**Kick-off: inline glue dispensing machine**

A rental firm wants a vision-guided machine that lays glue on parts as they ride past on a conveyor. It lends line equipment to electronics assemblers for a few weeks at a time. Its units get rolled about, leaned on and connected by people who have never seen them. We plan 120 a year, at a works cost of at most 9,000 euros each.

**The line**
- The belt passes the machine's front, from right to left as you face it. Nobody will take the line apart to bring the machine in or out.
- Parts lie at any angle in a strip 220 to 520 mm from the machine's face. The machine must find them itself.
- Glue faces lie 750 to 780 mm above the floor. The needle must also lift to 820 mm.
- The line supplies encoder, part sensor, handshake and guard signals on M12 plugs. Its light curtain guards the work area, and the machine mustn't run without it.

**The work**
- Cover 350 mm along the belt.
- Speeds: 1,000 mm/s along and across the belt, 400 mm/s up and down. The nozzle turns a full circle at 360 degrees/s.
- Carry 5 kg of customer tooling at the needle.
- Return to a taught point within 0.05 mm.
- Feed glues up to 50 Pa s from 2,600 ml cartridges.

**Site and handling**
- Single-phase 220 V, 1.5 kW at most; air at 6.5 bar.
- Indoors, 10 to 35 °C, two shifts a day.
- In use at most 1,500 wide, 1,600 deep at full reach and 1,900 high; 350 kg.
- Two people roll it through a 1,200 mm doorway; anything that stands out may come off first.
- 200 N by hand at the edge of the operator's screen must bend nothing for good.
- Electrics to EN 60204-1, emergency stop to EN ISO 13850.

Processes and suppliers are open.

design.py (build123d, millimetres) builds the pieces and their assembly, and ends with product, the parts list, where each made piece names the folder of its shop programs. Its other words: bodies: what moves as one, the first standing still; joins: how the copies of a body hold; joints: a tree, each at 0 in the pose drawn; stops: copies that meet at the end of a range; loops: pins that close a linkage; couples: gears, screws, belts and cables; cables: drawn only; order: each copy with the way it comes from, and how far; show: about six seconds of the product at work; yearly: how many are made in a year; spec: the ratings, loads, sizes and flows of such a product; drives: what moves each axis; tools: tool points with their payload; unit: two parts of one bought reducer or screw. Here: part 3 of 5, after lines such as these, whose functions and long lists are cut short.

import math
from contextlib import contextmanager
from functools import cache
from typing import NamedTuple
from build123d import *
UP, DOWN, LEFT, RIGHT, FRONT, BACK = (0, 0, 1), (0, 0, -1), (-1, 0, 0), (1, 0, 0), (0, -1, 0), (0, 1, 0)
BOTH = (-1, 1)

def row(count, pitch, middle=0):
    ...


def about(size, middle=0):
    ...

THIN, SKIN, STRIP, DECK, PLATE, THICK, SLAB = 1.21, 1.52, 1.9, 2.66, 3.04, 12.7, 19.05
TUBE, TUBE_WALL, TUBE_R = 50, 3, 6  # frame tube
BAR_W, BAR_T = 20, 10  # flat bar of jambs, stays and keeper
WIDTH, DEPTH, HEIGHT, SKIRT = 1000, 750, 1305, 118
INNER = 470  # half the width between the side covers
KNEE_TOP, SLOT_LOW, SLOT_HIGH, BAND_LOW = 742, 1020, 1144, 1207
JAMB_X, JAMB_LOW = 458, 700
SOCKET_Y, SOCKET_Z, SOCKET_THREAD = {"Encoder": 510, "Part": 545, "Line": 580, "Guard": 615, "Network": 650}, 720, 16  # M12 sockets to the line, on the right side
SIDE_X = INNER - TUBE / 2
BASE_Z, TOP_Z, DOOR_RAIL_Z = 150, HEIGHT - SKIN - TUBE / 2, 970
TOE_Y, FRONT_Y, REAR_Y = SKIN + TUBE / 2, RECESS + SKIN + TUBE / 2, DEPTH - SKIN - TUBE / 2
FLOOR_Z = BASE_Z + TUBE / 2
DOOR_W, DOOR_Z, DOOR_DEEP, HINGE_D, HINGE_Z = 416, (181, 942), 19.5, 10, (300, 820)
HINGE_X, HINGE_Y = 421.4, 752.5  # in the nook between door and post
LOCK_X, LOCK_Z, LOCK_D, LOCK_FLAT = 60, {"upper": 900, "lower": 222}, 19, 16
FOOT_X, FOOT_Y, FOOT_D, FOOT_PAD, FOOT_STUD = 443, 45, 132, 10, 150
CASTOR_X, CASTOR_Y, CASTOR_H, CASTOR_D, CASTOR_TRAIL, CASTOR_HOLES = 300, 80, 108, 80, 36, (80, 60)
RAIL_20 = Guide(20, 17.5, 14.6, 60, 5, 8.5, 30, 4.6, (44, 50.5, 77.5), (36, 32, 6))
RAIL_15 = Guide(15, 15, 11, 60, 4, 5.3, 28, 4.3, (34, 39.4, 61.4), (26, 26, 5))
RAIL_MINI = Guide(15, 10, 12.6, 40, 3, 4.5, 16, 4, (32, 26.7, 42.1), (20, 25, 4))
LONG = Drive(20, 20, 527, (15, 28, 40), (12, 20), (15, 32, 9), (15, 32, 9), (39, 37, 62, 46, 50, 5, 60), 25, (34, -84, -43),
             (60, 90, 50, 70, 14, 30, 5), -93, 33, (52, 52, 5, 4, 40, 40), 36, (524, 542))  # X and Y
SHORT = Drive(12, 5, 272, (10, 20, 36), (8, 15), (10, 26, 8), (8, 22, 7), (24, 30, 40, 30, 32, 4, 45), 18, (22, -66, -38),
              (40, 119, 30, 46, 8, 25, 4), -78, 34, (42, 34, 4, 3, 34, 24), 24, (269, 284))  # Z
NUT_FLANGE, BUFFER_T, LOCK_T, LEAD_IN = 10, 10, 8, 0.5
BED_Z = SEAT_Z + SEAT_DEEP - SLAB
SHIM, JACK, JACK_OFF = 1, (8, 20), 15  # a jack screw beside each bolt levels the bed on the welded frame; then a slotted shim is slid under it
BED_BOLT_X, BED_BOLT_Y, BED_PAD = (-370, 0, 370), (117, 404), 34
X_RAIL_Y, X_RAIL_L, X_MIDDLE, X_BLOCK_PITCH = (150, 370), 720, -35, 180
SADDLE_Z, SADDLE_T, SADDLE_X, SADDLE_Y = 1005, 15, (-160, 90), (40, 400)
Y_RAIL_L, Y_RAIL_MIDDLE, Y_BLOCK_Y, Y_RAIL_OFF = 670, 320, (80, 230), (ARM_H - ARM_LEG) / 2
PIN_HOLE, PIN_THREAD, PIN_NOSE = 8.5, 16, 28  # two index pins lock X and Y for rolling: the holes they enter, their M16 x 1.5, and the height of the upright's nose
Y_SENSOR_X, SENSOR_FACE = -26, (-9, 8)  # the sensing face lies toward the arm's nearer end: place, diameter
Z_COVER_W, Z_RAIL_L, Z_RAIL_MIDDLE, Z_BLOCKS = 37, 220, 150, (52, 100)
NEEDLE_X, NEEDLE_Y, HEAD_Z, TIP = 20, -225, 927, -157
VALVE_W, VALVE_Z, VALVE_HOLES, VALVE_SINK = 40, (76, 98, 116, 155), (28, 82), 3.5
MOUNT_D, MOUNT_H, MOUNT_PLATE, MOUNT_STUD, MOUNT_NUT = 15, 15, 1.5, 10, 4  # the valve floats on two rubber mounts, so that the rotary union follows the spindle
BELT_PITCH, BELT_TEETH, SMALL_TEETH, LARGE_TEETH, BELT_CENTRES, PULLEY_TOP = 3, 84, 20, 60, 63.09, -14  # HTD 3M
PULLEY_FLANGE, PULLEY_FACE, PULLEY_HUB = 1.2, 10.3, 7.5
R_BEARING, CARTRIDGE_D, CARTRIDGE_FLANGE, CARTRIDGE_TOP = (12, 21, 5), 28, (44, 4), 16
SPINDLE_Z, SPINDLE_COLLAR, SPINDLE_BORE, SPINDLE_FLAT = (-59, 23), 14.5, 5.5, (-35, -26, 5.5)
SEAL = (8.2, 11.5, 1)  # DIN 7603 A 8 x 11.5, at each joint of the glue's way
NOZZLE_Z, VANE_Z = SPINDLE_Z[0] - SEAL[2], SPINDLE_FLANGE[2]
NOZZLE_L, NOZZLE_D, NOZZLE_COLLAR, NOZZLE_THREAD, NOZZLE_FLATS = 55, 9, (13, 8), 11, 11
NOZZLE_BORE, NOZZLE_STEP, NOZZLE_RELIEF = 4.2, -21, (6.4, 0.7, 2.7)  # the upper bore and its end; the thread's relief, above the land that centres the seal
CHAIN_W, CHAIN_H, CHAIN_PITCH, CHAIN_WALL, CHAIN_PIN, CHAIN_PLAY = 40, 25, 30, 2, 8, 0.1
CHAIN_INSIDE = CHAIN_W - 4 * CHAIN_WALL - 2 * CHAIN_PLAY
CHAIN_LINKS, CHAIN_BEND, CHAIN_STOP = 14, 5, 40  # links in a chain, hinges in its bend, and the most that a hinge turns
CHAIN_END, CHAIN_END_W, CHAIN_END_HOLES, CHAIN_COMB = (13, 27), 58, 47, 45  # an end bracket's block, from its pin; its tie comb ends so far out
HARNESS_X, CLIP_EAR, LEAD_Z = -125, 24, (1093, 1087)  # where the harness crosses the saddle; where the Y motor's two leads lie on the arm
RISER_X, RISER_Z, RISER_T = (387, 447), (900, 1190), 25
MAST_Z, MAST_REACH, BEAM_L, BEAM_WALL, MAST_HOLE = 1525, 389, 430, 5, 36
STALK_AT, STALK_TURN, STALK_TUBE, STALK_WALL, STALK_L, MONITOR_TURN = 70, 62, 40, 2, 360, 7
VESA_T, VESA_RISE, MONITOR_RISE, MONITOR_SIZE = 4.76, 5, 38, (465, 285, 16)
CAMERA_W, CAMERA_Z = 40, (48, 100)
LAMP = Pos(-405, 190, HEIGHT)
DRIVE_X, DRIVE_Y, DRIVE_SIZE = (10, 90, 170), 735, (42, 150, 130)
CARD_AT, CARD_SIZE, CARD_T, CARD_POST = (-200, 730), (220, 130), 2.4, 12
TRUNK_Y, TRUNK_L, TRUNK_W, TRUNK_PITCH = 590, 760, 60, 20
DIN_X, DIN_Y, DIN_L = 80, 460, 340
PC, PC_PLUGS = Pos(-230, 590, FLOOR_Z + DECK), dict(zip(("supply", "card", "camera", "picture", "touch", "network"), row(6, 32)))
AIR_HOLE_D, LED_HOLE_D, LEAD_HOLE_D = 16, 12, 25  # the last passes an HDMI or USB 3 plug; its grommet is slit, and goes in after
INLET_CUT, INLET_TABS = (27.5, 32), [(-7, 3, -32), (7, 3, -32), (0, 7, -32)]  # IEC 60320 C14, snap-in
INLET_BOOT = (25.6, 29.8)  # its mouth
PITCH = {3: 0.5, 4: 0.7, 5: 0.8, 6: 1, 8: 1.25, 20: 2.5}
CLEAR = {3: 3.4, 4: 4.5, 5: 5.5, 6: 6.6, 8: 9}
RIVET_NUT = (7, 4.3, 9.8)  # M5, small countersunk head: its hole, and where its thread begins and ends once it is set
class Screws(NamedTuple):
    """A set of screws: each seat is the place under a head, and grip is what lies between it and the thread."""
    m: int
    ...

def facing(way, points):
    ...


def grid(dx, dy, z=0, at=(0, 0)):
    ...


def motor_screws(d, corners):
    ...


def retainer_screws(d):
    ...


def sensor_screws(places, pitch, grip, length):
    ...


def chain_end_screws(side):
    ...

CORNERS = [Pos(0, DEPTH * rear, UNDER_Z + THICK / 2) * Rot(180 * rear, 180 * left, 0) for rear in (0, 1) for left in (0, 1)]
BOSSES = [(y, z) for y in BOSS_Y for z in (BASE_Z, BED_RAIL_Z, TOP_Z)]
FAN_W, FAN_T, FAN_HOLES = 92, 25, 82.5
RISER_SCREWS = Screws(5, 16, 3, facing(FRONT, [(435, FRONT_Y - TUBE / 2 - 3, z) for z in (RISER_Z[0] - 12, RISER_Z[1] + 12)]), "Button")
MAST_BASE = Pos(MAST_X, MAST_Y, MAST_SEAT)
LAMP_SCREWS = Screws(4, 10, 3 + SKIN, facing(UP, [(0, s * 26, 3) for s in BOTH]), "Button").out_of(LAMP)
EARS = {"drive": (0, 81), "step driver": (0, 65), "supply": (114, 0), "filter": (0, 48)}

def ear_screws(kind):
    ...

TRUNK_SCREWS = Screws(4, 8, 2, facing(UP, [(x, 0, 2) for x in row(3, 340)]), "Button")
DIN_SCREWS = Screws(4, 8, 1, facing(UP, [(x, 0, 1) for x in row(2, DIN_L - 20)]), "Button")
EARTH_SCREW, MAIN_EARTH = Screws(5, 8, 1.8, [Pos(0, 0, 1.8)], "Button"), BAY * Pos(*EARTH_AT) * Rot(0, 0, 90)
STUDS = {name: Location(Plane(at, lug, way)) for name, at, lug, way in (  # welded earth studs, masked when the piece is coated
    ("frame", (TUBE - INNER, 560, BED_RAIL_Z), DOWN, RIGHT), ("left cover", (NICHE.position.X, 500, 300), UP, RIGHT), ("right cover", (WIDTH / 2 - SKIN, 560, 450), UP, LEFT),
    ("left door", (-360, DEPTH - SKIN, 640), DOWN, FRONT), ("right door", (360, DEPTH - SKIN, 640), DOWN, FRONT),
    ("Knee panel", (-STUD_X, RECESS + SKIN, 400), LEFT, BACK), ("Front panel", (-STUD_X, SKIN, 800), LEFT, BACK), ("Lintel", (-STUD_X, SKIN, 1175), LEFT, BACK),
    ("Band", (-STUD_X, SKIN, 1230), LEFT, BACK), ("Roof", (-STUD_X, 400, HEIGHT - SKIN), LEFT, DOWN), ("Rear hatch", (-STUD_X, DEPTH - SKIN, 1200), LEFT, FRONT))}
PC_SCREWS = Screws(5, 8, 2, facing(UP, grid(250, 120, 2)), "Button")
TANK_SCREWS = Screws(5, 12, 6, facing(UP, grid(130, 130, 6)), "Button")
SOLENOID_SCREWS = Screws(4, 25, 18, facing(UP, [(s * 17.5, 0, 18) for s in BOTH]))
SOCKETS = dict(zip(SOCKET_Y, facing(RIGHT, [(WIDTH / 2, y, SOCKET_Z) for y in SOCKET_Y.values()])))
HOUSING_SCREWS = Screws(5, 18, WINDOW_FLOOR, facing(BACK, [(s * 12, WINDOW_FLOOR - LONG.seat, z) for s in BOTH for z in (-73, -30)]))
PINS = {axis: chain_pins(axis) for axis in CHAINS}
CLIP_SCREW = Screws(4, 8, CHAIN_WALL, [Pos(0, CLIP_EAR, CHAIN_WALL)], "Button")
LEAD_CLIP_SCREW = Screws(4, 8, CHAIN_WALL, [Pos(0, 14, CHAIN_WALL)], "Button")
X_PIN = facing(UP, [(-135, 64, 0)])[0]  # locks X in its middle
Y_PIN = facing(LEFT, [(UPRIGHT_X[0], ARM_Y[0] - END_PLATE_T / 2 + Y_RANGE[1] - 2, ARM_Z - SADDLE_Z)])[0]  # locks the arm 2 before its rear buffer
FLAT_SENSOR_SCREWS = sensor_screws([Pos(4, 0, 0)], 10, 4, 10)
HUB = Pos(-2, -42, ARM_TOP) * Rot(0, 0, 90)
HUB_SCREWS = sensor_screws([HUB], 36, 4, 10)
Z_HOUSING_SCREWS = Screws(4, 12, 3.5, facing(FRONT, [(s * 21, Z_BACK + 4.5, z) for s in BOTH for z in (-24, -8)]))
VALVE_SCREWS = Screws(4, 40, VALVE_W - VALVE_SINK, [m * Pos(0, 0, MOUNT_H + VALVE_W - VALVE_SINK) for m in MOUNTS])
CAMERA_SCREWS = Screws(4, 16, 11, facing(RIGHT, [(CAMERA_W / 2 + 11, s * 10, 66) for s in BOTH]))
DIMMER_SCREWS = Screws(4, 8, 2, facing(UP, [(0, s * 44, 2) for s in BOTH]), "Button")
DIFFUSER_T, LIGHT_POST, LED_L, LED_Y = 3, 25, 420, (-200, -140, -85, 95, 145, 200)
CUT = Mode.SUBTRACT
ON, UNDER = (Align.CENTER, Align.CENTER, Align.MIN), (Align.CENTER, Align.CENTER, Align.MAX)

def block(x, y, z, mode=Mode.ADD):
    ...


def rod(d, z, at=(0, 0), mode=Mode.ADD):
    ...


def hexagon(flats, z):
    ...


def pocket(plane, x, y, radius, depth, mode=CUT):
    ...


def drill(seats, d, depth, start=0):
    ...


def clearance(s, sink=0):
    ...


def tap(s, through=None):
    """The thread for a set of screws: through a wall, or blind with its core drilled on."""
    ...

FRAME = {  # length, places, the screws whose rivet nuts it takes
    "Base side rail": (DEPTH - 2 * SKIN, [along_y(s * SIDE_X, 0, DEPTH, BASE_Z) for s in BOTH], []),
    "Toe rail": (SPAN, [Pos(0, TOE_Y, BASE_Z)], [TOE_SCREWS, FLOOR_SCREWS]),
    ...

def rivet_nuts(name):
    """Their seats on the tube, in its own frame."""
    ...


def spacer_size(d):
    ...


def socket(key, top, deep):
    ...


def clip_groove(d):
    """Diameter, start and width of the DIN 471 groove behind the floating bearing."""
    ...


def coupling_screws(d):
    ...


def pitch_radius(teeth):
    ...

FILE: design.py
def pulley(teeth, shaft, hub, screw):
    """HTD 3M; the hub's end lies on z = 0, and its set screw points along x."""
    tip, length = pitch_radius(teeth) - 0.38, PULLEY_HUB + PULLEY_FACE + 2 * PULLEY_FLANGE
    with BuildPart() as wheel:
        with BuildSketch(Plane.XY.offset(PULLEY_HUB + PULLEY_FLANGE)):
            Circle(tip)
            with PolarLocations(tip, teeth):
                SlotOverall(2.56, 2, mode=CUT)
        extrude(amount=PULLEY_FACE)
        rod(hub, (0, PULLEY_HUB))
        rod(2 * tip + 4.5, (PULLEY_HUB, PULLEY_HUB + PULLEY_FLANGE))
        rod(2 * tip + 4.5, (length - PULLEY_FLANGE, length))
        rod(shaft, (0, length), mode=CUT)
        drill(facing(RIGHT, [(hub / 2, 0, PULLEY_HUB / 2)]), screw, hub / 2)
    return wheel.part


def make_motor_pulley():
    return pulley(SMALL_TEETH, 8, 16, 4)


def make_spindle_pulley():
    return pulley(LARGE_TEETH, R_BEARING[0], 26, 4)


@cache
def make_set_screw(m, length):
    with BuildPart() as screw:
        rod(m, (-length, 0))
        chamfer(screw.edges().filter_by(GeomType.CIRCLE).sort_by(Axis.Z)[0], 0.11 * m)
        socket(m / 2, 0, m / 2)
    return screw.part


def make_belt():
    """Its back and cords, lying on the tips of both pulleys; the teeth are left off."""
    with BuildPart() as belt:
        with BuildSketch():
            for off, mode in ((0.8, Mode.ADD), (-0.38, CUT)):
                r1, r2 = pitch_radius(SMALL_TEETH) + off, pitch_radius(LARGE_TEETH) + off
                a = math.asin((r2 - r1) / BELT_CENTRES)
                p, q = (-BELT_CENTRES - r1 * math.sin(a), r1 * math.cos(a)), (-r2 * math.sin(a), r2 * math.cos(a))
                with BuildLine():
                    Line(p, q)
                    ThreePointArc(q, (r2, 0), (q[0], -q[1]))
                    Line((q[0], -q[1]), (p[0], -p[1]))
                    ThreePointArc((p[0], -p[1]), (-BELT_CENTRES - r1, 0), p)
                make_face(mode=mode)
        extrude(amount=4.5, both=True)
    return belt.part


@cache
def chain_cheeks(x, toward, pinned):
    """The two sides of a hinge: inner cheeks with pins, or outer ones with eyes. The stops inside them are left off."""
    out = CHAIN_W / 2 - pinned * (CHAIN_WALL + CHAIN_PLAY)
    for s in BOTH:
        block((x, x + toward * CHAIN_PITCH / 2), (s * out, s * (out - CHAIN_WALL)), about(CHAIN_H))
        with Locations(*facing((0, -s, 0), [(x, s * out, 0)])):
            Cylinder(CHAIN_H / 2, CHAIN_WALL, align=ON)
            if pinned:
                Cylinder(CHAIN_PIN / 2, CHAIN_WALL, align=UNDER)
            else:
                Cylinder(CHAIN_PIN / 2 + CHAIN_PLAY, CHAIN_WALL, align=ON, mode=CUT)


def chain_frame(x, width):
    block(x, about(width), about(CHAIN_H))
    block(x, about(CHAIN_INSIDE), about(CHAIN_H - 2 * CHAIN_WALL), CUT)


@cache
def make_chain_link():
    with BuildPart() as link:
        chain_frame(about(4, CHAIN_PITCH / 2), CHAIN_W)
        chain_cheeks(0, 1, False)
        chain_cheeks(CHAIN_PITCH, -1, True)
        for s in BOTH:  # crossbars
            block(about(18, CHAIN_PITCH / 2), about(CHAIN_INSIDE - 1), (s * CHAIN_H / 2, s * (CHAIN_H / 2 - CHAIN_WALL)))
    return link.part

def chain_end(side):
    under = (-CHAIN_H / 2, CHAIN_WALL - CHAIN_H / 2)
    with BuildPart() as end:
        chain_frame([side * x for x in CHAIN_END], CHAIN_END_W)
        chain_cheeks(0, side, side < 0)
        for y in row(4, 8):  # each lead is tied to a tooth
            block((side * CHAIN_END[1], side * CHAIN_COMB), about(3.5, y), under)
            block((side * (CHAIN_COMB - 3), side * CHAIN_COMB), about(6, y), under)
        clearance(chain_end_screws(side))
    return end.part


@cache
def make_chain_pin_end():
    return chain_end(-1)


@cache
def make_chain_eye_end():
    return chain_end(1)


@cache
def make_harness_clip():
    with BuildPart() as clip:
        block(about(10), about(CHAIN_INSIDE + 2 * CHAIN_WALL), (0, CHAIN_H))
        block(about(10), about(CHAIN_INSIDE), (CHAIN_WALL, CHAIN_H - CHAIN_WALL), CUT)
        block(about(10), about(1), (CHAIN_WALL, CHAIN_H), CUT)  # springs open here
        block(about(10), (0, CLIP_EAR + 5), (0, CHAIN_WALL))
        clearance(CLIP_SCREW)
    return clip.part


@cache
def make_lead_clip():
    with BuildPart() as clip:
        block(about(10), about(16), (0, 7.5))
        block(about(10), about(12), (0, 6), CUT)
        block(about(10), (8, 19), (0, CHAIN_WALL))
        clearance(LEAD_CLIP_SCREW)
    return clip.part


def make_cable_riser():
    y = FRONT_Y - TUBE / 2
    with BuildPart() as riser:
        block(RISER_X, (y - RISER_T, y), RISER_Z)
        block((RISER_X[0] + 4, RISER_X[1] - 4), (y - RISER_T + 3, y - 3), RISER_Z, CUT)
        for z in row(7, 42, sum(RISER_Z) / 2):
            block((RISER_X[0] + 4, RISER_X[1] - 4), (y - RISER_T, y), about(20, z), CUT)
            block(RISER_X, (y - RISER_T, y - RISER_T + 4), about(3, z), CUT)
        for z in ((RISER_Z[0] - 22, RISER_Z[0] + 6), (RISER_Z[1] - 6, RISER_Z[1] + 22)):  # end brackets
            block((INNER - TUBE + 4, RISER_X[1]), (y - 3, y), z)
        clearance(RISER_SCREWS)
    return riser.part


@cache
def make_slot_sensor():
    with BuildPart() as sensor:
        block(about(26), about(7), (0, 6))
        block(about(12.6), about(7), (6, 18))
        block(about(5), about(7), (9, 18), CUT)
        clearance(sensor_screws([Location()], 19, 6, 0))
    return sensor.part


def flat_case(length, width, high, screws):
    pocket(Plane.XY.offset(high), about(length), about(width), 1.5, high, Mode.ADD)
    clearance(screws, high)


@cache
def make_flat_sensor():
    with BuildPart() as sensor:
        flat_case(28, 12, 6.5, FLAT_SENSOR_SCREWS)
        rod(SENSOR_FACE[1], (6.4, 6.5), (SENSOR_FACE[0], 0), CUT)
    return sensor.part


def make_sensor_hub():
    with BuildPart() as hub:
        flat_case(46, 22, 7, HUB_SCREWS.into(HUB))
    return hub.part


# ================================================================ bought: glue and air
def make_valve():
    """Suck-back valve: fluid block below, air cylinder with its stroke screw above."""
    low, neck, cylinder, top = VALVE_Z
    with BuildPart() as valve:
        pocket(Plane.XY.offset(neck), about(VALVE_W), about(VALVE_W), 2, neck - low, Mode.ADD)
        rod(26, (neck, cylinder))
        pocket(Plane.XY.offset(top - 4), about(VALVE_W), about(VALVE_W), 4, top - 4 - cylinder, Mode.ADD)
        rod(14, (top - 4, top + 2))
        for x in (-11, 11):  # sensor slots
            block(about(3, x), (-VALVE_W / 2, 2 - VALVE_W / 2), (cylinder, top), CUT)
        drill(facing(FRONT, [(0, -VALVE_W / 2, z) for z in (125, 142)]), 8, 3)
        clearance(VALVE_SCREWS, VALVE_SINK)
        for z, d in ((neck + 8, 12), (138, 8)):  # glue and air fittings
            with Locations(Pos(15, 0, z) * Rot(-90, 0, 0)):
                Cylinder(d / 2, VALVE_W / 2 + 10, align=ON)
        block((0, 19.5), about(9), (neck, neck + 13))
        drill(facing(BACK, [(15, VALVE_W / 2 + 10, neck + 8)]), 4, VALVE_W / 2 + 12)
        drill(facing(RIGHT, [(15, 0, neck + 8)]), 3.8, 16)
        rod(10, (low, low + 8), mode=CUT)
        rod(4, (low, neck + 11), mode=CUT)
    return valve.part


@cache
def make_mount_stud_plate():
    with BuildPart() as plate:
        rod(MOUNT_D - 0.6, (0, MOUNT_PLATE))
        rod(4, (-MOUNT_STUD, 0))
    return plate.part


@cache
def make_mount_rubber():
    with BuildPart() as rubber:
        rod(MOUNT_D, (MOUNT_PLATE, MOUNT_H - MOUNT_PLATE))
        rod(6.3, (MOUNT_H - MOUNT_NUT - 1, MOUNT_H), mode=CUT)
    return rubber.part


@cache
def make_mount_nut_plate():
    with BuildPart() as plate:
        rod(MOUNT_D - 0.6, (MOUNT_H - MOUNT_PLATE, MOUNT_H))
        rod(6.3, (MOUNT_H - MOUNT_NUT - 1, MOUNT_H))
        rod(4, (MOUNT_H - MOUNT_NUT, MOUNT_H), mode=CUT)
    return plate.part


SWIVEL_Z, SWIVEL_STUD = SPINDLE_Z[1] + SEAL[2], 12


def make_swivel_body():
    low = VALVE_Z[0]
    with BuildPart() as body:
        hexagon(24, (33, 56))
        chamfer(body.edges().group_by(Axis.Z)[-1], 2.5)
        rod(14, (56, low))
        rod(10, (low, low + 7))
        rod(9.06, (33, 52), mode=CUT)
        rod(4, (33, low + 7), mode=CUT)
    return body.part


def make_swivel_rotor():
    with BuildPart() as rotor:
        rod(8, (SWIVEL_Z - SWIVEL_STUD, SWIVEL_Z))
        hexagon(14, (SWIVEL_Z, SWIVEL_Z + 6))
        rod(9, (SWIVEL_Z + 6, 52))
        rod(4, (SWIVEL_Z - SWIVEL_STUD, 52), mode=CUT)
    return rotor.part


def make_luer_adapter():
    with BuildPart() as adapter:
        rod(6, (0, 7))
        hexagon(10, (-6, 0))
        rod(9, (-15, -6))
        rod(4, (-23, -15))  # Luer taper, drawn straight
        rod(2, (-23, 7), mode=CUT)
    return adapter.part


def make_needle():
    length = NOZZLE_Z - NOZZLE_L - 15 - TIP
    with BuildPart() as needle:
        with BuildSketch(Plane.XZ):
            Polygon((2, 0), (2, -8), (1, -8), (0.3, -length), (0.7, -length), (3, -10), (3.6, 0), align=None)
        revolve(axis=Axis.Z)
    return needle.part


@cache
def make_solenoid_valve():
    with BuildPart() as valve:
        block((-24, 24), (-4.5, 18), (0, 18))
        block((-52, -24), (-3, 16), (1, 22))  # coil
        for x in (-8, 8):
            rod(9, (18, 30), (x, 9))
        clearance(SOLENOID_SCREWS)
    return valve.part


def make_glue_tank():
    with BuildPart() as tank:
        pocket(Plane.XY.offset(6), about(156), about(156), 12, 6, Mode.ADD)
        rod(140, (6, 300))
        rod(134, (12, 300), mode=CUT)
        rod(156, (300, 318))  # screw cap
        rod(14, (318, 338))  # glue outlet
        rod(26, (318, 365), (45, 0))  # tee, regulator and relief valve
        clearance(TANK_SCREWS)
    return tank.part


def make_filter_regulator():
    with BuildPart() as unit:
        block(about(42), about(40), (0, 48))
        with Locations(Pos(0, 0, 27) * Rot(-90, 0, 0)):
            Cylinder(15, 58, align=ON)  # knob
            Cylinder(18, 95, align=UNDER)  # bowl
        rod(38, (48, 64))  # gauge
        with Locations(Pos(0, 0, 27) * Rot(0, 90, 0)):
            Cylinder(7, 70)  # G1/4 push-in fittings
        drill(facing(DOWN, [(s * 14, 0, 0) for s in BOTH]), 4, 12)
    return unit.part


# ================================================================ bought: electrics
def eared(kind, x, y, high):
    """A case on a mounting strip whose ears take two screws."""
    ex, ey = EARS[kind]
    block(about(x), about(y), (0, high))
    block(about(2 * ex + 12 if ex else min(x, 30)), about(2 * ey + 12 if ey else min(y, 60)), (0, 2))
    clearance(ear_screws(kind))


@cache
def make_servo_drive():
    w, h, deep = DRIVE_SIZE
    with BuildPart() as drive:
        eared("drive", w, h, deep)
        for y in row(9, 12):  # vents
            block((w / 2 - 1.5, w / 2), about(4, y), (20, deep - 25), CUT)
        block((-16, 16), (48, 66), (deep - 1, deep), CUT)  # display
        for x, y in (((-17, -3), (-66, -22)), ((-17, -3), (-14, 30)), ((3, 17), (-66, -42)), ((3, 17), (-30, 30))):  # motor, mains, encoder and control plugs
            block(x, y, (deep, deep + 20))
    return drive.part


def make_stepper_drive():
    with BuildPart() as drive:
        eared("step driver", 34, 118, 76)
        block((-6, 6), (-50, -8), (76, 90))
        block((-6, 6), (8, 44), (76, 90))
    return drive.part


def make_power_supply():
    with BuildPart() as supply:
        eared("supply", 215, 115, 30)
        block((90, 107.5), (-45, 45), (16, 30), CUT)  # terminal row
        drill(facing(UP, [(x, y, 30) for x in row(9, 16, -15) for y in row(4, 22)]), 8, 1)
    return supply.part


def make_mains_filter():
    with BuildPart() as case:
        eared("filter", 50, 84, 40)
    return case.part


def make_wiring_duct():
    with BuildPart() as duct:
        block(about(TRUNK_L), about(TRUNK_W), (0, TRUNK_W))
        block(about(TRUNK_L), about(TRUNK_W - 4), (2, TRUNK_W), CUT)
        with Locations(*[(x, 0, 10) for x in row(TRUNK_L // TRUNK_PITCH - 1, TRUNK_PITCH)]):
            Box(10, TRUNK_W, TRUNK_W, align=ON, mode=CUT)
        clearance(TRUNK_SCREWS)
    return duct.part


def make_din_rail():  # EN 60715, 35 x 7.5
    with BuildPart() as rail:
        block(about(DIN_L), about(27), (0, 7.5))
        block(about(DIN_L), about(35), (6.5, 7.5))
        block(about(DIN_L), about(25), (1, 7.5), CUT)
        clearance(DIN_SCREWS)
    return rail.part


def din_unit(width, height, deep, poles):
    with BuildPart() as unit:
        block(about(width), about(height), (4, deep - 18))
        block(about(width), about(45), (deep - 18, deep))
        block(about(width), about(28), (4, 7.5), CUT)
        block(about(width), about(35), (6.5, 7.5), CUT)  # clips round the rail
        drill(facing(UP, [(x, s * (height / 2 - 8), deep - 18) for x in row(poles, width / poles) for s in BOTH]), 4.5, 4)
    return unit.part


def make_circuit_breaker():
    return din_unit(36, 82, 76, 2)


@cache
def make_contactor():
    return din_unit(45, 78, 92, 4)


def make_safety_relay():
    return din_unit(22.5, 99, 114, 3)


def make_brake_relay():
    return din_unit(15.5, 78, 66, 2)


def make_terminal_strip():
    return din_unit(96, 74, 52, 14)


def make_pc():
    with BuildPart() as pc:
        block(about(230), about(180), (0, 75))
        block(about(266), about(150), (0, 2))
        for x in row(18, 12):  # cooling fins
            block(about(7, x), about(180), (62, 75), CUT)
        for x in PC_PLUGS.values():
            block(about(22, x), (90, 104), (22, 38))
        clearance(PC_SCREWS)
    return pc.part


@cache
def make_fan():
    """Frame and impeller in one piece."""
    with BuildPart() as fan:
        pocket(Plane.XY.offset(FAN_T), about(FAN_W), about(FAN_W), 5, FAN_T, Mode.ADD)
        rod(FAN_W - 4, (0, FAN_T), mode=CUT)
        rod(36, (3, FAN_T))
        with Locations((0, 0, FAN_T - 1.5)):
            Box(FAN_W - 2, 5, 3)
            Box(5, FAN_W - 2, 3)
        with Locations(*[Rot(0, 0, a) * Pos(29, 0, 12) * Rot(30, 0, 0) for a in range(0, 360, 60)]):
            Box(25, 20, 1.2)
        drill(facing(DOWN, grid(FAN_HOLES, FAN_HOLES)), 4, 12)  # threaded inserts
    return fan.part


def panel_body(collar, high):
    """The part of a 22 mm control that lies on and in the panel."""
    rod(collar, (0, high))
    rod(22, (-16, 0))


@cache
def make_stop_button():
    with BuildPart() as button:
        panel_body(29.5, 11)
        rod(20, (11, 20))
        rod(40, (20, 36))
        fillet(button.edges().filter_by(GeomType.CIRCLE).sort_by(Axis.Z)[-1], 8)
    return button.part


@cache
def make_push_button():
    with BuildPart() as button:
        panel_body(29.5, 10)
        rod(22, (10, 12))
    return button.part


def make_isolator_button():
    with BuildPart() as knob:
        panel_body(44, 8)
        block(about(10), about(42), (8, 28))
    return knob.part


@cache
def make_contact_block():
    with BuildPart() as contacts:
        rod(29, (-16, 0))
        block(about(30), about(40), (-50, -16))
        rod(22, (-16, 0), mode=CUT)
    return contacts.part


def make_mains_inlet():
    w, h = INLET_CUT
    with BuildPart() as inlet:
        pocket(Plane.XY.offset(3), about(31), about(36), 2, 3, Mode.ADD)
        pocket(Plane.XY, about(w - 0.4), about(h - 0.4), 2.3, 24, Mode.ADD)
        with BuildSketch(Plane.XY.offset(3)):
            Polygon((-12.3, -3.3), (12.3, -3.3), (12.3, 8.3), (7.3, 13.3), (-7.3, 13.3), (-12.3, 8.3), align=None)
        extrude(amount=-16.5, mode=CUT)
        for x, y, z in INLET_TABS:
            block(about(2, x), about(4, y), (-14, 1.5))
            block(about(0.8, x), about(6.3, y), (z, -24))
        block(about(24), about(8, -10.2), (2.5, 3), CUT)  # fuse drawer
        with BuildSketch(Plane.XZ):  # snaps that spring out behind the sheet
            Polygon((w / 2 - 0.5, -8.5), (w / 2 + 0.7, -SKIN - 0.1), (w / 2 - 0.5, -SKIN - 0.1), align=None)
            mirror(about=Plane.YZ)
        extrude(amount=4, both=True)
    return inlet.part


def make_inlet_boot():
    """As moulded: it is stretched 6% over the inlet's body."""
    w, h = INLET_BOOT
    with BuildPart() as boot:
        pocket(Plane.XY.offset(-10), about(w + 4), about(h + 4), 3.5, 34, Mode.ADD)
        pocket(Plane.XY.offset(-10), about(w), about(h), 1.5, 32)
        for (x, y, _), d in zip(INLET_TABS[::2], (7, 3.5)):  # tight round the leads
            rod(d, (-44, -42), (x, y), CUT)
    return boot.part


@cache
def make_panel_socket():
    """IEC 61076-2-101, M12; shell and insert in one piece, without the contacts."""
    with BuildPart() as shell:
        rod(20, (0, 4))
        rod(SOCKET_THREAD, (-15, 0))
        rod(12, (-5, 4), mode=CUT)
        rod(8.4, (-19, 3.5))
    return shell.part


@cache
def make_socket_nut():
    with BuildPart() as nut:
        hexagon(19, (-SKIN - 3, -SKIN))
        rod(SOCKET_THREAD, (-SKIN - 3, -SKIN), mode=CUT)
    return nut.part


def make_lamp_body():
    with BuildPart() as lamp:
        pocket(Plane.XY.offset(3), about(48), about(66), 6, 3, Mode.ADD)
        pocket(Plane.XY.offset(68), (-10, 26), about(36), 5, 65, Mode.ADD)  # folding foot
        rod(17, (68, 104))
        with Locations((0, 0, 104)):
            Cone(19, 24, 56, align=ON)
        rod(37, (160, 166))
        rod(11.6, (-5, 0))  # guards the lead from the roof's edge
        rod(9, (-5, 104), mode=CUT)
        clearance(LAMP_SCREWS.into(LAMP))
    return lamp.part


def make_lamp_lens():
    with BuildPart() as lens:
        rod(43, (160, 240))
        fillet(lens.edges().filter_by(GeomType.CIRCLE).sort_by(Axis.Z)[-1], 3)
        rod(37, (160, 237), mode=CUT)
    return lens.part


def make_monitor():
    w, h, t = MONITOR_SIZE
    with BuildPart() as monitor:
        with BuildSketch():
            RectangleRounded(170, 124, 12)
        with BuildSketch(Plane.XY.offset(20)):
            with Locations((0, MONITOR_RISE)):
                RectangleRounded(w - 60, h - 50, 12)
        loft()
        pocket(Plane.XY.offset(20 + t), about(w), about(h, MONITOR_RISE), 6, t, Mode.ADD)
        block(about(w - 22), about(h - 30, MONITOR_RISE + 4), (19 + t, 20 + t), CUT)  # screen
        drill(facing(DOWN, grid(100, 100)), 4, 10)
    return monitor.part


def make_camera():
    with BuildPart() as camera:
        pocket(Plane.XY.offset(CAMERA_Z[1]), about(CAMERA_W), about(CAMERA_W), 3, CAMERA_Z[1] - CAMERA_Z[0], Mode.ADD)
        block(about(14), about(16), (CAMERA_Z[1], CAMERA_Z[1] + 10))  # plug
        rod(25.4, (CAMERA_Z[0], CAMERA_Z[0] + 6), mode=CUT)  # C mount
        tap(CAMERA_SCREWS, 7)
    return camera.part


def make_lens():
    with BuildPart() as lens:
        rod(25.4, (0, 4))
        rod(34, (-42, 0))
        for z in ((-16, -6), (-42, -26)):  # iris and focus rings
            rod(39, z)
        rod(30, (-42, -38), mode=CUT)
    return lens.part


def make_dimmer():
    with BuildPart() as case:
        pocket(Plane.XY.offset(54), about(80), about(74), 3, 54, Mode.ADD)
        block(about(40), about(100), (0, 2))
        clearance(DIMMER_SCREWS)
    return case.part


@cache
def make_led_bar():
    with BuildPart() as bar:
        block(about(LED_L), about(16), (-1.6, 0))
        with Locations(*[(x, 0, -1.6) for x in row(12, 34)]):
            Box(5, 5, 1.5, align=UNDER)
    return bar.part


# ================================================================ bought: feet, castors and door fittings
@cache
def make_foot():
    with BuildPart() as foot:
        with BuildSketch(Plane.XZ):
            Polygon((0, FOOT_PAD), (FOOT_D / 2 - 2, FOOT_PAD), (FOOT_D / 2 - 2, 15), (38, 38), (0, 38), align=None)
            Polygon((14, FOOT_PAD), (FOOT_D / 2 - 8, FOOT_PAD), (36, 33), (14, 33), align=None, mode=CUT)
        revolve(axis=Axis.Z)
        hexagon(30, (38, 54))
        rod(20, (54, FOOT_STUD))
    return foot.part


@cache
def make_foot_nut():
    with BuildPart() as nut:
        hexagon(30, (0, 10))
        rod(20, (0, 10), mode=CUT)
    return nut.part


@cache
def make_foot_pad():
    with BuildPart() as pad:
        rod(FOOT_D, (0, FOOT_PAD))
        fillet(pad.edges().filter_by(GeomType.CIRCLE), 2)
    return pad.part


AXLE = Pos(CASTOR_TRAIL, 0, CASTOR_D / 2 - CASTOR_H)


@cache
def make_castor_plate():
    with BuildPart() as plate:
        pocket(Plane.XY, about(100), about(85), 8, 3, Mode.ADD)
        rod(64, (-8, -3))
        rod(14, (-16, -8))  # king pin
        rod(22, (-19, -16))
        drill(facing(UP, grid(*CASTOR_HOLES)), CLEAR[8], 3)
    return plate.part


@cache
def make_castor_fork():
    x, _, z = AXLE.position
    with BuildPart() as fork:
        rod(64, (-15.9, -8.1))
        with BuildSketch(Plane.XZ.offset(20)):
            Polygon((-24, -12), (x - 13, z - 9), (x + 6, z - 13), (x + 15, z), (x + 2, -26), (24, -12), align=None)
        extrude(amount=2.5)
        mirror(about=Plane.XZ)
        with Locations(AXLE * Rot(90, 0, 0)):
            Cylinder(5, 52)
        rod(14.1, (-16, -8), mode=CUT)
    return fork.part


@cache
def make_castor_wheel():
    with BuildPart() as wheel:
        rod(CASTOR_D, about(30))
        fillet(wheel.edges().filter_by(GeomType.CIRCLE), 5)
        for s in BOTH:
            rod(CASTOR_D - 20, (s * 8, s * 15), mode=CUT)
        rod(24, about(39.8))
        rod(10.1, about(40), mode=CUT)
    return wheel.part


@cache
def make_tube_plug():
    with BuildPart() as plug:
        pocket(Plane.XY.offset(SKIN), about(TUBE), about(TUBE), TUBE_R, SKIN, Mode.ADD)
        pocket(Plane.XY, about(TUBE - 2 * TUBE_WALL), about(TUBE - 2 * TUBE_WALL), TUBE_R - TUBE_WALL, 14, Mode.ADD)
        block(about(TUBE - 12), about(TUBE - 12), (-14, 0), CUT)
    return plug.part


@cache
def make_hinge_pin_half():
    with BuildPart() as half:
        rod(HINGE_D, (-30, 0))
        rod(6, (0, 18))
    return half.part


@cache
def make_hinge_socket_half():
    with BuildPart() as half:
        rod(HINGE_D, (0, 30))
        rod(6.1, (0, 19), mode=CUT)
    return half.part


LOCK_GRIP = 30  # the tongue passes 0.5 behind the keeper and laps it by 17
TONGUE_SCREW = Screws(5, 8, 2, facing(DOWN, [(0, 0, -LOCK_GRIP - 2)]), "Button")


@cache
def make_lock_barrel():
    with BuildPart() as barrel:
        rod(LOCK_D, (-LOCK_GRIP + 0.1, 0))
        block(about(LOCK_FLAT), about(LOCK_D), (-LOCK_GRIP, 0), Mode.INTERSECT)
        rod(23, (0, 2.5))
        rod(13.1, (-LOCK_GRIP, 2.5), mode=CUT)
        rod(16.1, (1, 2.5), mode=CUT)
    return barrel.part


@cache
def make_lock_nut_19():
    with BuildPart() as nut:
        hexagon(22, (-SKIN - 3, -SKIN))
        rod(LOCK_D, (-SKIN - 3, -SKIN), mode=CUT)
    return nut.part


@cache
def make_lock_core():
    with BuildPart() as core:
        rod(13, (-LOCK_GRIP, 1.1))
        rod(16, (1.1, 2.5))
        block(about(7), about(7), (-LOCK_GRIP - 1.8, -LOCK_GRIP))  # drives the tongue
        block(about(2), about(8), (-12, 2.5), CUT)  # keyway
        tap(TONGUE_SCREW._replace(grip=0.2))
    return core.part


@cache
def make_lock_tongue():
    with BuildPart() as tongue:
        pocket(Plane.XY.offset(-LOCK_GRIP), about(16), (-10, 42), 3, 2, Mode.ADD)
        block(about(7.1), about(7.1), (-LOCK_GRIP - 2, -LOCK_GRIP), CUT)
    return tongue.part


def make_grommet(hole, t):
    with BuildPart() as grommet:
        rod(hole, (-t, 0))
        rod(hole + 5, (0, 2))
        rod(hole + 1.6, (-t - 1.2, -t))  # the lip that snaps through
        rod(0.75 * hole, (-t - 2, 2), mode=CUT)
    return grommet.part


def make_niche_grommet():
    return make_grommet(AIR_HOLE_D, SKIN)


def make_light_grommet():
    return make_grommet(LED_HOLE_D, PLATE)


def make_beam_grommet():
    return make_grommet(LEAD_HOLE_D, BEAM_WALL)


def make_stalk_grommet():
    return make_grommet(LEAD_HOLE_D, STALK_WALL)


def make_tank_grommet():
    return make_grommet(LEAD_HOLE_D, SKIN)


# ================================================================ the pieces
WHITE, GREY, DARK, BLUE = "#f2f2f2 paint", "#b4b4b6 paint", "#454648 paint", "#2f55cf paint"
ANODISED, CLEAR_ANODISED, BLACK_ANODISED, MOTOR_GREY = "#6c6d70 anodised", "#e8e8ea anodised", "#2a2a2c anodised", "#707174 paint"
S235, DC01, DX51, AL6061, AL6063, AL5052 = "mild steel S235", "steel DC01", "galvanised steel DX51D", "aluminium 6061-T6", "aluminium 6063-T6", "aluminium 5052-H32"
PIECES = {}


def made(material, finish, *names):
    for name in names:
        PIECES[name] = {"folder": name.lower().replace(" ", "_"), "material": material, "finish": finish}


def bought(name, what, material, finish, grams=None, threads=None):
    PIECES[name] = {"bought": what, "material": material, "finish": finish} | ({"grams": grams} if grams else {}) | ({"threads": threads} if threads else {})


def thread(d, a, b, male=False, pitch=None):
    return {"male": male, "d": d, "pitch": pitch or PITCH[d], "from": list(a), "to": list(b)}


def axial(d, a, b, male=False, pitch=None):
    return thread(d, (0, 0, a), (0, 0, b), male, pitch)


def tapped(seats, d, depth, start=0):
    return [thread(d, (s * Pos(0, 0, -start)).position, (s * Pos(0, 0, -start - depth)).position) for s in seats]


made(S235, DARK, *FRAME, "Corner plate", "Bed pad", "Mast pad", "Cover boss", "Door keeper", "Stay", "X chain arm", "Bridge", "Pin bracket")
made(S235, WHITE, "Jamb", "Mast foot", "Mast post", "Mast arm", "Mast beam", "Beam cap", "Mast gusset", "Monitor stalk", "Monitor plate")
made(DC01, WHITE, "Side sheet left", "Side sheet right", "Front edge strip", "Rear edge strip", "Niche", "Tank niche", "Front panel", "Lintel", "Roof")
made(DC01, GREY, "Knee panel")
made(DC01, BLUE, "Band")
made(DC01, DARK, "Rear hatch", "Door left", "Door right", "X chain tray", "Y chain tray")
made(DC01, MOTOR_GREY, "Belt guard", "X flag", "Y flag", "Z flag")
made("stainless steel 304", "stainless steel", "Vane")
made(DX51, "zinc steel", "Floor", "Backplate")
made(S235, "blackened steel", "Bed")
made(AL6061, CLEAR_ANODISED, "Saddle", "Upright", "Gusset", "Cross bar", "Hanger", "Camera plate")
made(AL6061, "aluminium", "Riser block", "X nut housing", "Y nut housing")
made(AL6061, BLACK_ANODISED, "Drive housing", "Retainer", "End support", "Light sleeve")
made(AL6061, ANODISED, "End plate", "Z housing", "Z retainer", "Z end block", "Z slider", "Head plate", "Head base", "Valve bracket", "Cartridge")
made(AL6063, ANODISED, "Arm", "Z body")
made(AL5052, ANODISED, "Y cover", "Z cover")
made(AL5052, WHITE, "Light back", "Light rim")
made("acrylic", "#fafafa plastic", "Diffuser")
made("stainless steel 303", "stainless steel", "Bearing spacer", "Z spacer", "Spindle spacer", "Spindle", "Nozzle")
made("FR4", "green", "Motion card")

for axis, g, size, length, grams in (("X", RAIL_20, "20", X_RAIL_L, (1590, 300)), ("Y", RAIL_15, "15", Y_RAIL_L, (970, 180)), ("Z", RAIL_MINI, "miniature 15", Z_RAIL_L, (233, 59))):
    what = f"profile rail and carriages {size}, standard, {length} long"
    bought(f"{axis} rail", what, "bearing steel", "ground steel", grams[0])
    bought(f"{axis} block", what, "bearing steel", "ground steel", grams[1], tapped(facing(UP, grid(*g.holes[:2], g.top)), g.screw, g.holes[2]))
for size, d, codes, watts, grams in (("20", LONG, ("7002", "6002"), "400 W, 1.27 N m", (1290, 382, 1050, 150, 110)), ("12", SHORT, ("7000", "608"), "100 W, 0.32 N m, 24 V brake", (255, 130, 620, 50, 30))):
    what, clamps = f"ball screw and nut {d.d} x {d.lead}, thread {d.thread} long", coupling_screws(d)
    bought(f"Ball screw {size}", what, "bearing steel", "bright steel", grams[0], [axial(d.journal[0], -d.journal[2], -d.journal[1], True, 1)])
    bought(f"Ball nut {size}", what, "bearing steel", "grey steel", grams[1])
    what = f"AC servo motor {d.motor[0]} mm, 220 V, {watts}, 3000 rpm rated and 5000 at most, 17-bit encoder"
    bought(f"Servo {d.motor[0]}", what, "aluminium", MOTOR_GREY, grams[2])
    bought(f"Servo {d.motor[0]} shaft", what, "steel", "ground steel", grams[3])
    bought(f"Coupling {d.coupling[0]}", f"disc coupling {d.coupling[0]} mm, clamping hubs {d.stub[0]} and {d.motor[4]}", "aluminium", "aluminium" if d is LONG else "#303032 paint", grams[4],
           tapped(clamps.seats, clamps.m, clamps.length - clamps.grip + 1, clamps.grip))
    bought(f"Lock nut M{d.journal[0]}", f"precision bearing lock nut M{d.journal[0]} x 1", "steel", "blackened steel", None, [axial(d.journal[0], 0, 1 - LOCK_T, False, 1)])
    bought(f"Circlip {d.floating[0]}", f"external circlip DIN 471 {d.floating[0]}", "spring steel", "blackened steel")
    bought(f"Buffer {d.buffer}", f"urethane buffer ring {d.buffer} x {d.d + 2} x {BUFFER_T}, self-adhesive", "TPU", "#c8862a plastic")
    for half in ("inner", "outer"):
        bought(f"Bearing {codes[0]} {half}", f"angular contact ball bearing {codes[0]}, sealed, matched pair", "bearing steel", "ground steel")
        bought(f"Bearing {codes[1]} {half}", f"BEARING {codes[1]}", "bearing steel", "ground steel")
for half in ("inner", "outer"):
    bought(f"Bearing 6801 {half}", "BEARING 6801", "bearing steel", "ground steel")
bought("Stepper", "two-phase stepping motor, 56 mm frame, 2.8 A, 1.9 N m, with plug", "laminated steel", MOTOR_GREY, 1000)
bought("Stepper shaft", PIECES["Stepper"]["bought"], "stainless steel 303", "ground steel", 40)
bought("Motor pulley", "timing pulley HTD 3M, 20 teeth, 9 mm belt, bore 8", "aluminium", "aluminium", None, [thread(4, (4, 0, PULLEY_HUB / 2), (8, 0, PULLEY_HUB / 2))])
bought("Spindle pulley", "timing pulley HTD 3M, 60 teeth, 9 mm belt, bore 12", "aluminium", "aluminium", None, [thread(4, (6, 0, PULLEY_HUB / 2), (13, 0, PULLEY_HUB / 2))])
bought("Belt", f"timing belt HTD 3M, 9 wide, endless, {BELT_TEETH} teeth", "rubber", "black rubber", 5)
for name in ("link", "pin end", "eye end"):
    bought(f"Chain {name}", f"cable chain {CHAIN_W} x {CHAIN_H}, pitch {CHAIN_PITCH}, bend radius 45, snap-open crossbars, {CHAIN_LINKS} links, end brackets with tie combs", "PA6", "black plastic")
bought("Harness clip", "nylon cable holder 32 x 21, opens at the top, screw ear M4", "PA6", "black plastic")
bought("Lead clip", "nylon cable holder 12 x 6, screw ear M4", "PA6", "black plastic")
bought("Cable riser", "cable chain 60 x 25, 7 links, with end brackets", "PA6", "black plastic", 220)
bought("Slot sensor", "slotted photo sensor 24 V, 5 mm slot, with lead", "PBT", "#3a3a3c plastic", 6)
bought("Flat sensor", "flat inductive sensor 24 V, 3 mm range, with lead", "PBT", "#3a3a3c plastic", 8)
bought("Sensor hub", "potted sensor junction box, 6 ways, with trunk lead", "PBT", "#3a3a3c plastic", 20)
bought("Valve", "suck-back dispensing valve, air operated, 7 bar", "stainless steel 304", "#f4f4f4 paint", 380, [axial(10, VALVE_Z[0], VALVE_Z[0] + 8, False, 1)])
bought("Swivel body", "rotary union for adhesives, M10 x 1 with gasket to M8, 4 mm bore", "stainless steel 304", "#f4f4f4 paint", 80, [axial(10, VALVE_Z[0], VALVE_Z[0] + 7, True, 1)])
bought("Swivel rotor", PIECES["Swivel body"]["bought"], "stainless steel 304", "stainless steel", 20, [axial(8, SWIVEL_Z, SWIVEL_Z - SWIVEL_STUD, True)])
for name, material, finish, threads in (("stud plate", "steel", "zinc steel", [axial(4, 0, -MOUNT_STUD, True)]), ("rubber", "rubber", "black rubber", None),
                                        ("nut plate", "steel", "zinc steel", [axial(4, MOUNT_H, MOUNT_H - MOUNT_NUT)])):
    bought(f"Mount {name}", "rubber buffer mount 15 x 15 M4, stud 10 mm and tapped hole", material, finish, None, threads)
bought("Luer adapter", "Luer lock adapter, M6 with gasket", "stainless steel 304", "stainless steel", 7, [axial(6, 0, 7, True)])
bought("Sealing ring", "flat sealing ring DIN 7603 8 x 11.5 x 1, aluminium, for M8", "aluminium", "aluminium")
bought("Needle", "tapered dispensing tip 20 G, Luer", "PP", "#e0566a plastic", 1)
bought("Solenoid valve", "pneumatic solenoid valve 3/2, M5, normally shut and vented, 24 V 2.5 W, with push-in fittings", "aluminium", MOTOR_GREY, 110)
bought("Glue tank", "pressure tank for 2600 ml cartridges, with back-flow regulator and relief valve, 7 bar", "aluminium", "aluminium", 6500)
bought("Filter regulator", "filter regulator G1/4 with gauge, shut-off valve and pressure switch, 10 bar", "aluminium", "#d8d8d8 paint", 420, tapped(facing(DOWN, [(s * 14, 0, 0) for s in BOTH]), 4, 12))
bought("Servo drive", "AC servo drive 220 V, 400 W, step and direction, 24 V enable, alarm and brake outputs", "PC-ABS V0", "#d6d6d2 plastic", 900)
bought("Stepper drive", "stepper drive 24 V, 4.2 A, 5 to 24 V inputs, alarm output", "aluminium", "black paint", 280)
bought("Power supply", "switching power supply 24 V 14.6 A, 350 W, caged, on ears", "aluminium", "aluminium", 760)
bought("Mains filter", "mains filter 250 V 10 A", "steel", "zinc steel", 300)
bought("Wiring duct", f"slotted wiring duct 60 x 60, {TRUNK_L} long", "PVC", "grey plastic")
bought("DIN rail", f"DIN rail 35 x 7.5, {DIN_L} long", "steel", "zinc steel")
bought("Circuit breaker", "circuit breaker 2-pole C10 with 30 mA residual current trip, type F, DIN clip", "PA6 V0", "white plastic", 220)
bought("Contactor", "contactor 12 A, coil 24 V DC, DIN clip", "PA6 V0", "#55585c plastic", 480)
bought("Safety relay", "two-channel safety relay 24 V, three make contacts, manual reset, DIN clip", "PA6 V0", "yellow plastic", 190)
bought("Brake relay", "relay 24 V DC, 8 A, on a socket with diode and varistor, DIN clip", "PA6 V0", "#55585c plastic", 60)
bought("Terminal strip", "14 three-level terminal blocks 2.5 mm2, 6 with fuses and 3 earthed to the rail, DIN clip", "PA6 V0", "#b9b4a4 plastic", 170)
bought("PC", "fanless industrial PC 24 V 60 W", "aluminium", "#303236 paint", 3200)
bought("Fan", "axial fan 92 x 92 x 25, 24 V 3 W, with threaded inserts", "PBT", "black plastic", 95, tapped(facing(DOWN, grid(FAN_HOLES, FAN_HOLES)), 4, 12))
for name, what, finish in (("Stop", "emergency stop button 22 mm, 40 mm head, two break contacts", "red plastic"), ("Reset", "push button 22 mm, blue, one make contact", "blue plastic"),
                           ("Start", "push button 22 mm, green, one make contact", "green plastic"), ("Isolator", "rotary isolator switch 22 mm, two poles, 250 V 16 A", "red plastic")):
    bought(f"{name} button", what, "PA6 V0", finish, 28, [axial(22, 0, -16, True, 1.5)])
    bought(f"{name} contacts", what, "PA6 V0", "grey plastic", 45, [axial(22, 0, -16, False, 1.5)])
bought("Mains inlet", "IEC appliance inlet C14, 10 A, with fuse, snap-in, 1.5 mm panel", "PA6", "black plastic", 17)
bought("Inlet boot", "insulating boot for a C14 inlet", "rubber", "black rubber", 5)
for name, coding in zip(SOCKETS, ("A coded, 5 poles", "A coded, 4 poles", "A coded, 12 poles", "A coded, 8 poles", "D coded, 4 poles, for Ethernet")):
    bought(f"{name} socket", f"panel socket M12, {coding}, 30 V, thread M16 x 1.5", "brass", "nickel", 21, [axial(SOCKET_THREAD, 0, -15, True, 1.5)])
bought("Socket nut", "panel nut M16 x 1.5, brass", "brass", "nickel", None, [axial(SOCKET_THREAD, -SKIN, -SKIN - 3, False, 1.5)])
bought("Rivet nut", "knurled steel rivet nut M5 with a small countersunk head, grip 1.5 to 4, as set", "steel", "zinc steel", 1.6, [axial(5, -RIVET_NUT[1], -RIVET_NUT[2])])
bought("Bed shim", "slotted levelling shim 30 x 34 x 1, for M8", "stainless steel 304", "stainless steel")
bought("Index pin", "index plunger M16 x 1.5, pin 8, stroke 8, stays out when pulled and turned", "steel", "blackened steel", 130, [axial(PIN_THREAD, 0, -SADDLE_T, True, 1.5)])
bought("Earth stud", "weld stud M5 x 12, ISO 13918 PT, steel 4.8, copper plated", S235, "copper plated steel", 1.6, [axial(5, 1, 12, True)])
bought("Toothed washer", "toothed lock washer DIN 6798 A 5.3", "spring steel", "zinc steel")
bought("Earth lug", "ring terminal M5, 2.5 mm2", "copper", "tin")
bought("Lamp body", "LED signal lamp 24 V 2 W on a folding foot", "ABS", "white plastic", 210)
bought("Lamp lens", PIECES["Lamp body"]["bought"], "PC", "#5df25a plastic", 35)
bought("Monitor", "touch monitor 19.5 inch, HDMI and USB, 24 V 20 W, VESA 100", "ABS", "#3c3c3e plastic", 2400, tapped(facing(DOWN, grid(100, 100)), 4, 10))
bought("Camera", "CCD camera, C mount, USB 3, 24 V trigger input", "aluminium", "#ececec paint", 130, [axial(25.4, CAMERA_Z[0], CAMERA_Z[0] + 6, False, 0.794), *tapped(CAMERA_SCREWS.seats, 4, 7, CAMERA_SCREWS.grip)])
bought("Lens", "C-mount lens 8 mm", "aluminium", "black paint", 90, [axial(25.4, 0, 4, True, 0.794)])
bought("Dimmer", "LED light controller 24 V 60 W", "aluminium", "black paint", 320)
bought("LED bar", "LED bar 420 x 16, 24 V 6 W, on thermal tape", "aluminium", "white paint", 32)
bought("Foot", "levelling foot M20 x 100, base 132, rubber pad, 1500 kg", "steel", "chrome", 950, [axial(20, 54, FOOT_STUD, True)])
bought("Foot pad", PIECES["Foot"]["bought"], "rubber", "#f07a1e rubber", 160)
for name, material, grams in (("plate", "steel", 295), ("fork", "steel", 256), ("wheel", "PA6", 101)):
    bought(f"Castor {name}", "industrial castor, swivelling, black, 80 mm nylon wheel, 120 kg", material, "#262628 paint", grams)
bought("Tube plug", "ribbed tube plug 50 x 50", "LDPE", "black plastic")
for name in ("Hinge pin half", "Hinge socket half"):
    bought(name, "weld-on bullet hinge 10 x 60", "steel", DARK)
for name, threads in (("barrel", [axial(LOCK_D, 0, 0.1 - LOCK_GRIP, True, 1)]), ("nut 19", [axial(LOCK_D, -SKIN, -SKIN - 3, False, 1)]), ("core", tapped(TONGUE_SCREW.seats, 5, 9.8, 0.2)), ("tongue", None)):
    bought(f"Lock {name}", "quarter-turn cabinet lock 19 mm, with key and screwed tongue", "zinc", "chrome", None, threads)
for name, hole, t in (("Niche", AIR_HOLE_D, SKIN), ("Light", LED_HOLE_D, PLATE), ("Beam", LEAD_HOLE_D, BEAM_WALL), ("Stalk", LEAD_HOLE_D, STALK_WALL), ("Tank", LEAD_HOLE_D, SKIN)):
    bought(f"{name} grommet", f"{'slit' if hole == LEAD_HOLE_D else 'open'} cable grommet, hole {hole}, wall {t:.1f}", "rubber", "light grey rubber")
for name, what in (("Foot nut", "ISO4035 M20"), ("Nut M5", "ISO4032 M5"), ("Clinch nut M4", "CLINCH M4"), ("Clinch nut M5", "CLINCH M5"), ("Set screw", "ISO4026 M4x5"),
                   ("Jack screw", f"ISO4026 M{JACK[0]}x{JACK[1]}"), ("Card standoff", f"STANDOFF M3x{CARD_POST}"), ("Light standoff", f"STANDOFF M4x{LIGHT_POST}")):
    PIECES[name] = {"bought": what}
PIECES["Spindle"]["threads"] = [axial(8, z, z + s * (NOZZLE_THREAD + 2)) for z, s in zip(SPINDLE_Z, (1, -1))]
PIECES["Nozzle"]["threads"] = [axial(8, NOZZLE_RELIEF[2], NOZZLE_THREAD, True), axial(6, -NOZZLE_L, 9 - NOZZLE_L)]
for name, at in (("Saddle", X_PIN), ("Upright", Y_PIN)):
    PIECES[name]["threads"] = [thread(PIN_THREAD, at.position, (at * Pos(0, 0, -SADDLE_T)).position, pitch=1.5)]

# ================================================================ putting it together: each fit() is a step
# Every screw of the four axes and of the head, and both set screws, go in with medium thread locker.
AT, BODIES, JOINS, BENCHES = {}, {"frame": []}, [], [[]]


def turned(frame, way):
    return [round(v, 4) for v in (Location((0, 0, 0), frame.orientation) * Pos(*way)).position]


def place(piece, body, places=Location()):
    names = []
    for p in places if isinstance(places, list) else [places]:
        AT.setdefault(piece, []).append(p)
        names.append(f"{piece}-{len(AT[piece])}")
    BODIES.setdefault(body, []).extend(names)
    return names


def step(names, way=UP, travel=100, **more):
    """way: where it comes from, or its straight moves from its place outward."""
    how = {"path": [list(move) for move in way]} if isinstance(way, list) and isinstance(way[0], (list, tuple)) else {"from": list(way), "travel": travel}
    BENCHES[-1].append({"put": names} | (how | more if any("put" in s for s in BENCHES[-1]) else {}))
    return names


def join(kind, names, others):
    JOINS.extend([a, b, kind] for k, a in enumerate(names) for b in ([others[k]] if len(others) == len(names) > 1 else others))


def fit(piece, body, places=Location(), way=UP, travel=100, **joins):
    names = step(place(piece, body, places), way, travel)
    for kind, others in joins.items():
        join(kind, names, others)
    return names


def screw(s, body, frame=Location(), way_in=0, then=None, **more):
    """One step a screw; then gives a seat's further moves, where it can't come straight from outside."""
    piece = f"{s.head} screw M{s.m}x{s.length}"
    PIECES[piece] = {"bought": f"{'ISO4762' if s.head == 'Cap' else 'ISO7380'} M{s.m}x{s.length}", "finish": "blackened steel"}
    for seat in s.seats:
        way, travel = turned(frame * seat, UP), way_in or s.length + 10
        step(place(piece, body, frame * seat), [[v * travel for v in way], *then(seat)] if then else way, travel, **more)

def rail(axis, g, at, screws, body, blocks, carried, shifts):
    """A rail with its blocks, which are pushed aside for the screws under them."""
    names = place(f"{axis} block", carried, blocks)
    step(place(f"{axis} rail", body, at) + names, turned(at, UP))
    spots = [(at.inverse() * b).position.X for b in blocks]
    under = [s for s in screws.seats if any(abs(s.position.X - x) < g.block[2] / 2 + g.screw for x in spots)]
    screw(screws._replace(seats=[s for s in screws.seats if s not in under]), body, at)
    screw(screws._replace(seats=under), body, at, aside={name: turned(at, (shift, 0, 0)) for name, shift in zip(names, shifts)})


def dowels(d, length, sunk, seats, body, host, frame=Location(), travel=None):
    piece = f"Dowel {d}x{length}"
    PIECES[piece] = {"bought": f"ISO2338 {d}x{length}"}
    fit(piece, body, [frame * s * Pos(0, 0, -sunk) for s in seats], turned(frame * seats[0], UP), travel or length + 2, press=host)


@contextmanager
def bench(name, way=UP, travel=100, **more):
    """What is fitted inside is built aside, and then goes in as one."""
    BENCHES.append([])
    yield
    steps = BENCHES.pop()
    BENCHES[-1].append({"group": name, "steps": steps})
    step([f"@{name}"], way, travel, **more)


def tubes(name, way, travel=100, **joins):
    return fit(name, "frame", FRAME[name][1], way, travel, **joins)


def bearing(code, at, body, shaft, way, travel):
    inner, outer = place(f"Bearing {code} inner", shaft, at), place(f"Bearing {code} outer", body, at)
    step(inner + outer, way, travel)
    return inner, outer


def screw_drive(axis, d, frame, nut_at, body, nut_body, way):
    """The housing gets its bearings on the bench; screw and lock nut follow once it is bolted down."""
    shaft, size, ahead, behind = f"{axis} screw", d.d, turned(frame, UP), turned(frame, DOWN)
    with bench(f"{axis} housing", way):
        fit("Drive housing" if d is LONG else "Z housing", body, frame)
        for k in (2, 1):
            bearing("7002" if d is LONG else "7000", frame * Pos(0, 0, -k * d.fixed[2]), body, shaft, ahead, 30)
        keeper = fit("Retainer" if d is LONG else "Z retainer", body, frame, ahead, 20)
        screw(retainer_screws(d), body, frame)
        near = fit(f"Buffer {d.buffer}", body, frame * Pos(0, 0, d.retainer[2]), ahead, 20, glue=keeper)
    screw(HOUSING_SCREWS if d is LONG else Z_HOUSING_SCREWS, body, frame, way_in=80)
    rod_name, nut = place(f"Ball screw {size}", shaft, frame), place(f"Ball nut {size}", nut_body, nut_at)
    step(rod_name + nut, ahead, 70)
    back = -2 * d.fixed[2] - spacer_size(d)[2]
    fit("Bearing spacer" if d is LONG else "Z spacer", shaft, frame * Pos(0, 0, back), behind, 90)
    fit(f"Lock nut M{d.journal[0]}", shaft, frame * Pos(0, 0, back), behind, 80)
    return {"screw": rod_name, "nut": nut, "near": near}


def far_end(axis, d, frame, body, unit, support):
    """The floating bearing is pressed on while an anvil backs the screw's drive end, through the motor's empty seat."""
    ahead = turned(frame, UP)
    with bench(f"{axis} end support", ahead, 40):
        block_name = fit(support, body, frame)
        unit["far"] = fit(f"Buffer {d.buffer}", body, frame * Pos(0, 0, d.end[0] - BUFFER_T), turned(frame, DOWN), 20, glue=block_name)
    inner, _ = bearing("6002" if d is LONG else "608", frame * Pos(0, 0, d.thread), body, f"{axis} screw", ahead, 25)
    join("press", inner, unit["screw"])
    fit(f"Circlip {d.floating[0]}", f"{axis} screw", frame * Pos(0, 0, clip_groove(d)[1]), ahead, 20, snap=unit["screw"])


def servo(axis, d, frame, body, unit):
    """Coupling and motor come last, when the screw runs true in both its bearings."""
    shaft, behind, at = f"{axis} screw", turned(frame, DOWN), frame * Pos(0, 0, d.flange)
    coupling = fit(f"Coupling {d.coupling[0]}", shaft, frame, behind, 60, clamp=unit["screw"])
    motor, rotor = place(f"Servo {d.motor[0]}", body, at), place(f"Servo {d.motor[0]} shaft", shaft, at)
    unit["motor"] = step(motor + rotor, behind, 40)
    screw(motor_screws(d, range(4) if d is LONG else (0, 3)), body, frame)
    screw(coupling_screws(d), shaft, frame, way_in=50)
    join("clamp", coupling, rotor)


def earth(at, body, welded_to=None):
    """A lug on a toothed washer: under a screw, or under a nut on a welded stud."""
    way = turned(at, UP)
    if welded_to:
        fit("Earth stud", body, at, way, weld=welded_to)
        at *= Pos(0, 0, 1)
    fit("Toothed washer", body, at, way)
    fit("Earth lug", body, at * Pos(0, 0, 0.8), way)
    if welded_to:
        fit("Nut M5", body, at * Pos(0, 0, EARTH_SCREW.grip), way)
    else:
        screw(EARTH_SCREW, body, at)


def clinch_nuts(s, depth, host, body="frame"):
    """Pressed in from behind a sheet whose back lies so far under the screws' heads."""
    seats = [seat * Pos(0, 0, -depth) * Rot(180, 0, 0) for seat in s.seats]
    fit(f"Clinch nut M{s.m}", body, seats, turned(seats[0], UP), 10, press=host)


def past_the_screw(frame):
    return lambda seat: [turned(frame, (math.copysign(6, seat.position.X), 0, 0)), turned(frame, (0, 100, 0))]


def on_sheet(piece, places, screws, body, sheet, t):
    """A chain's end bracket, or cable holders, screwed to clinch nuts."""
    clinch_nuts(screws, screws.grip + t, sheet, body)
    fit(piece, body, places, turned(screws.seats[0], UP))
    screw(screws, body)


def links(axis):
    """Snapped together between the two brackets; the leads are laid in through the crossbars, and tied to both combs."""
    for k, at in enumerate(PINS[axis][:-1], 1):
        BENCHES[-1].append({"put": place("Chain link", f"{axis} link {k}", at), "in_place": "opened"})


def cover(name, way, travel=100, nuts=None):
    """With its earth stud, and the clinch nuts of a set of screws."""
    with bench(name.lower(), way, travel):
        sheet = fit(name, "frame")
        earth(STUDS[name], "frame", sheet)
        if nuts:
            clinch_nuts(nuts, nuts.grip, sheet)


# the welded frame: MIG fillets all round
base = tubes("Base side rail", UP)
for name in ("Toe rail", "Base middle rail"):
    tubes(name, UP, weld=base)
sill = tubes("Base rear rail", UP, weld=base)
posts = tubes("Front post left", UP, weld=base[:1]) + tubes("Front post right", UP, weld=base[1:])
rear_posts = tubes("Rear post", UP, weld=base)
waist = tubes("Waist rail", UP, weld=posts)
join("weld", waist, rear_posts)
bed_rails = tubes("Bed front rail", UP, weld=posts) + tubes("Bed rear rail", UP, weld=waist)
door_rail = tubes("Door rail", BACK, weld=rear_posts)
tops = tubes("Top side rail", UP, weld=posts)
join("weld", tops, rear_posts)
top_front = tubes("Top front rail", UP, weld=tops)
tubes("Top rear rail", UP, weld=tops)
fit("Corner plate", "frame", CORNERS, DOWN, weld=[base[1], base[0]] * 2)
fit("Bed pad", "frame", [Pos(x, y, BED_Z - SHIM - THICK) * Rot(0, 0, 180 * k) for k, y in enumerate(BED_BOLT_Y) for x in BED_BOLT_X], weld=bed_rails[:1] * 3 + bed_rails[1:] * 3)
mast_pad = fit("Mast pad", "frame", MAST_BASE, weld=top_front + tops[1:])
fit("Door keeper", "frame", Pos(0, DEPTH - DOOR_DEEP, DOOR_RAIL_Z - TUBE / 2), DOWN, weld=door_rail)
fit("Door keeper", "frame", Pos(0, DEPTH - DOOR_DEEP, FLOOR_Z + BAR_W), weld=sill)
stays = fit("Stay", "frame", [Pos(s * JAMB_X, SKIN + BAR_T, z) for z in (JAMB_LOW + BAR_T, SLOT_HIGH) for s in BOTH], FRONT, weld=posts * 2)
jambs = fit("Jamb", "frame", [Pos(s * JAMB_X, SKIN, JAMB_LOW) for s in BOTH], FRONT, weld=stays[:2])
join("weld", jambs, stays[2:])
for k, s in enumerate(BOTH):
    fit("Cover boss", "frame", facing((s, 0, 0), [(s * (WIDTH / 2 - SKIN), y, z) for y, z in BOSSES]), (s, 0, 0), weld=[base[k], waist[k], tops[k]] * 2)
HINGES = {s: [Pos(s * HINGE_X, HINGE_Y, z) for z in HINGE_Z] for s in BOTH}
for k, s in enumerate(BOTH):
    fit("Hinge pin half", "frame", HINGES[s], BACK, weld=[rear_posts[k]])
earth(STUDS["frame"], "frame", waist[:1])
for name, (_, places, _) in FRAME.items():  # set after the frame is coated
    for k, at in enumerate(places, 1):
        for seat in rivet_nuts(name):
            fit("Rivet nut", "frame", at * seat, turned(at * seat, UP), 20, crimp=[f"{name}-{k}"])
fit("Tube plug", "frame", facing(BACK, [(s * SIDE_X, DEPTH - SKIN, BASE_Z) for s in BOTH]), BACK, press=base)
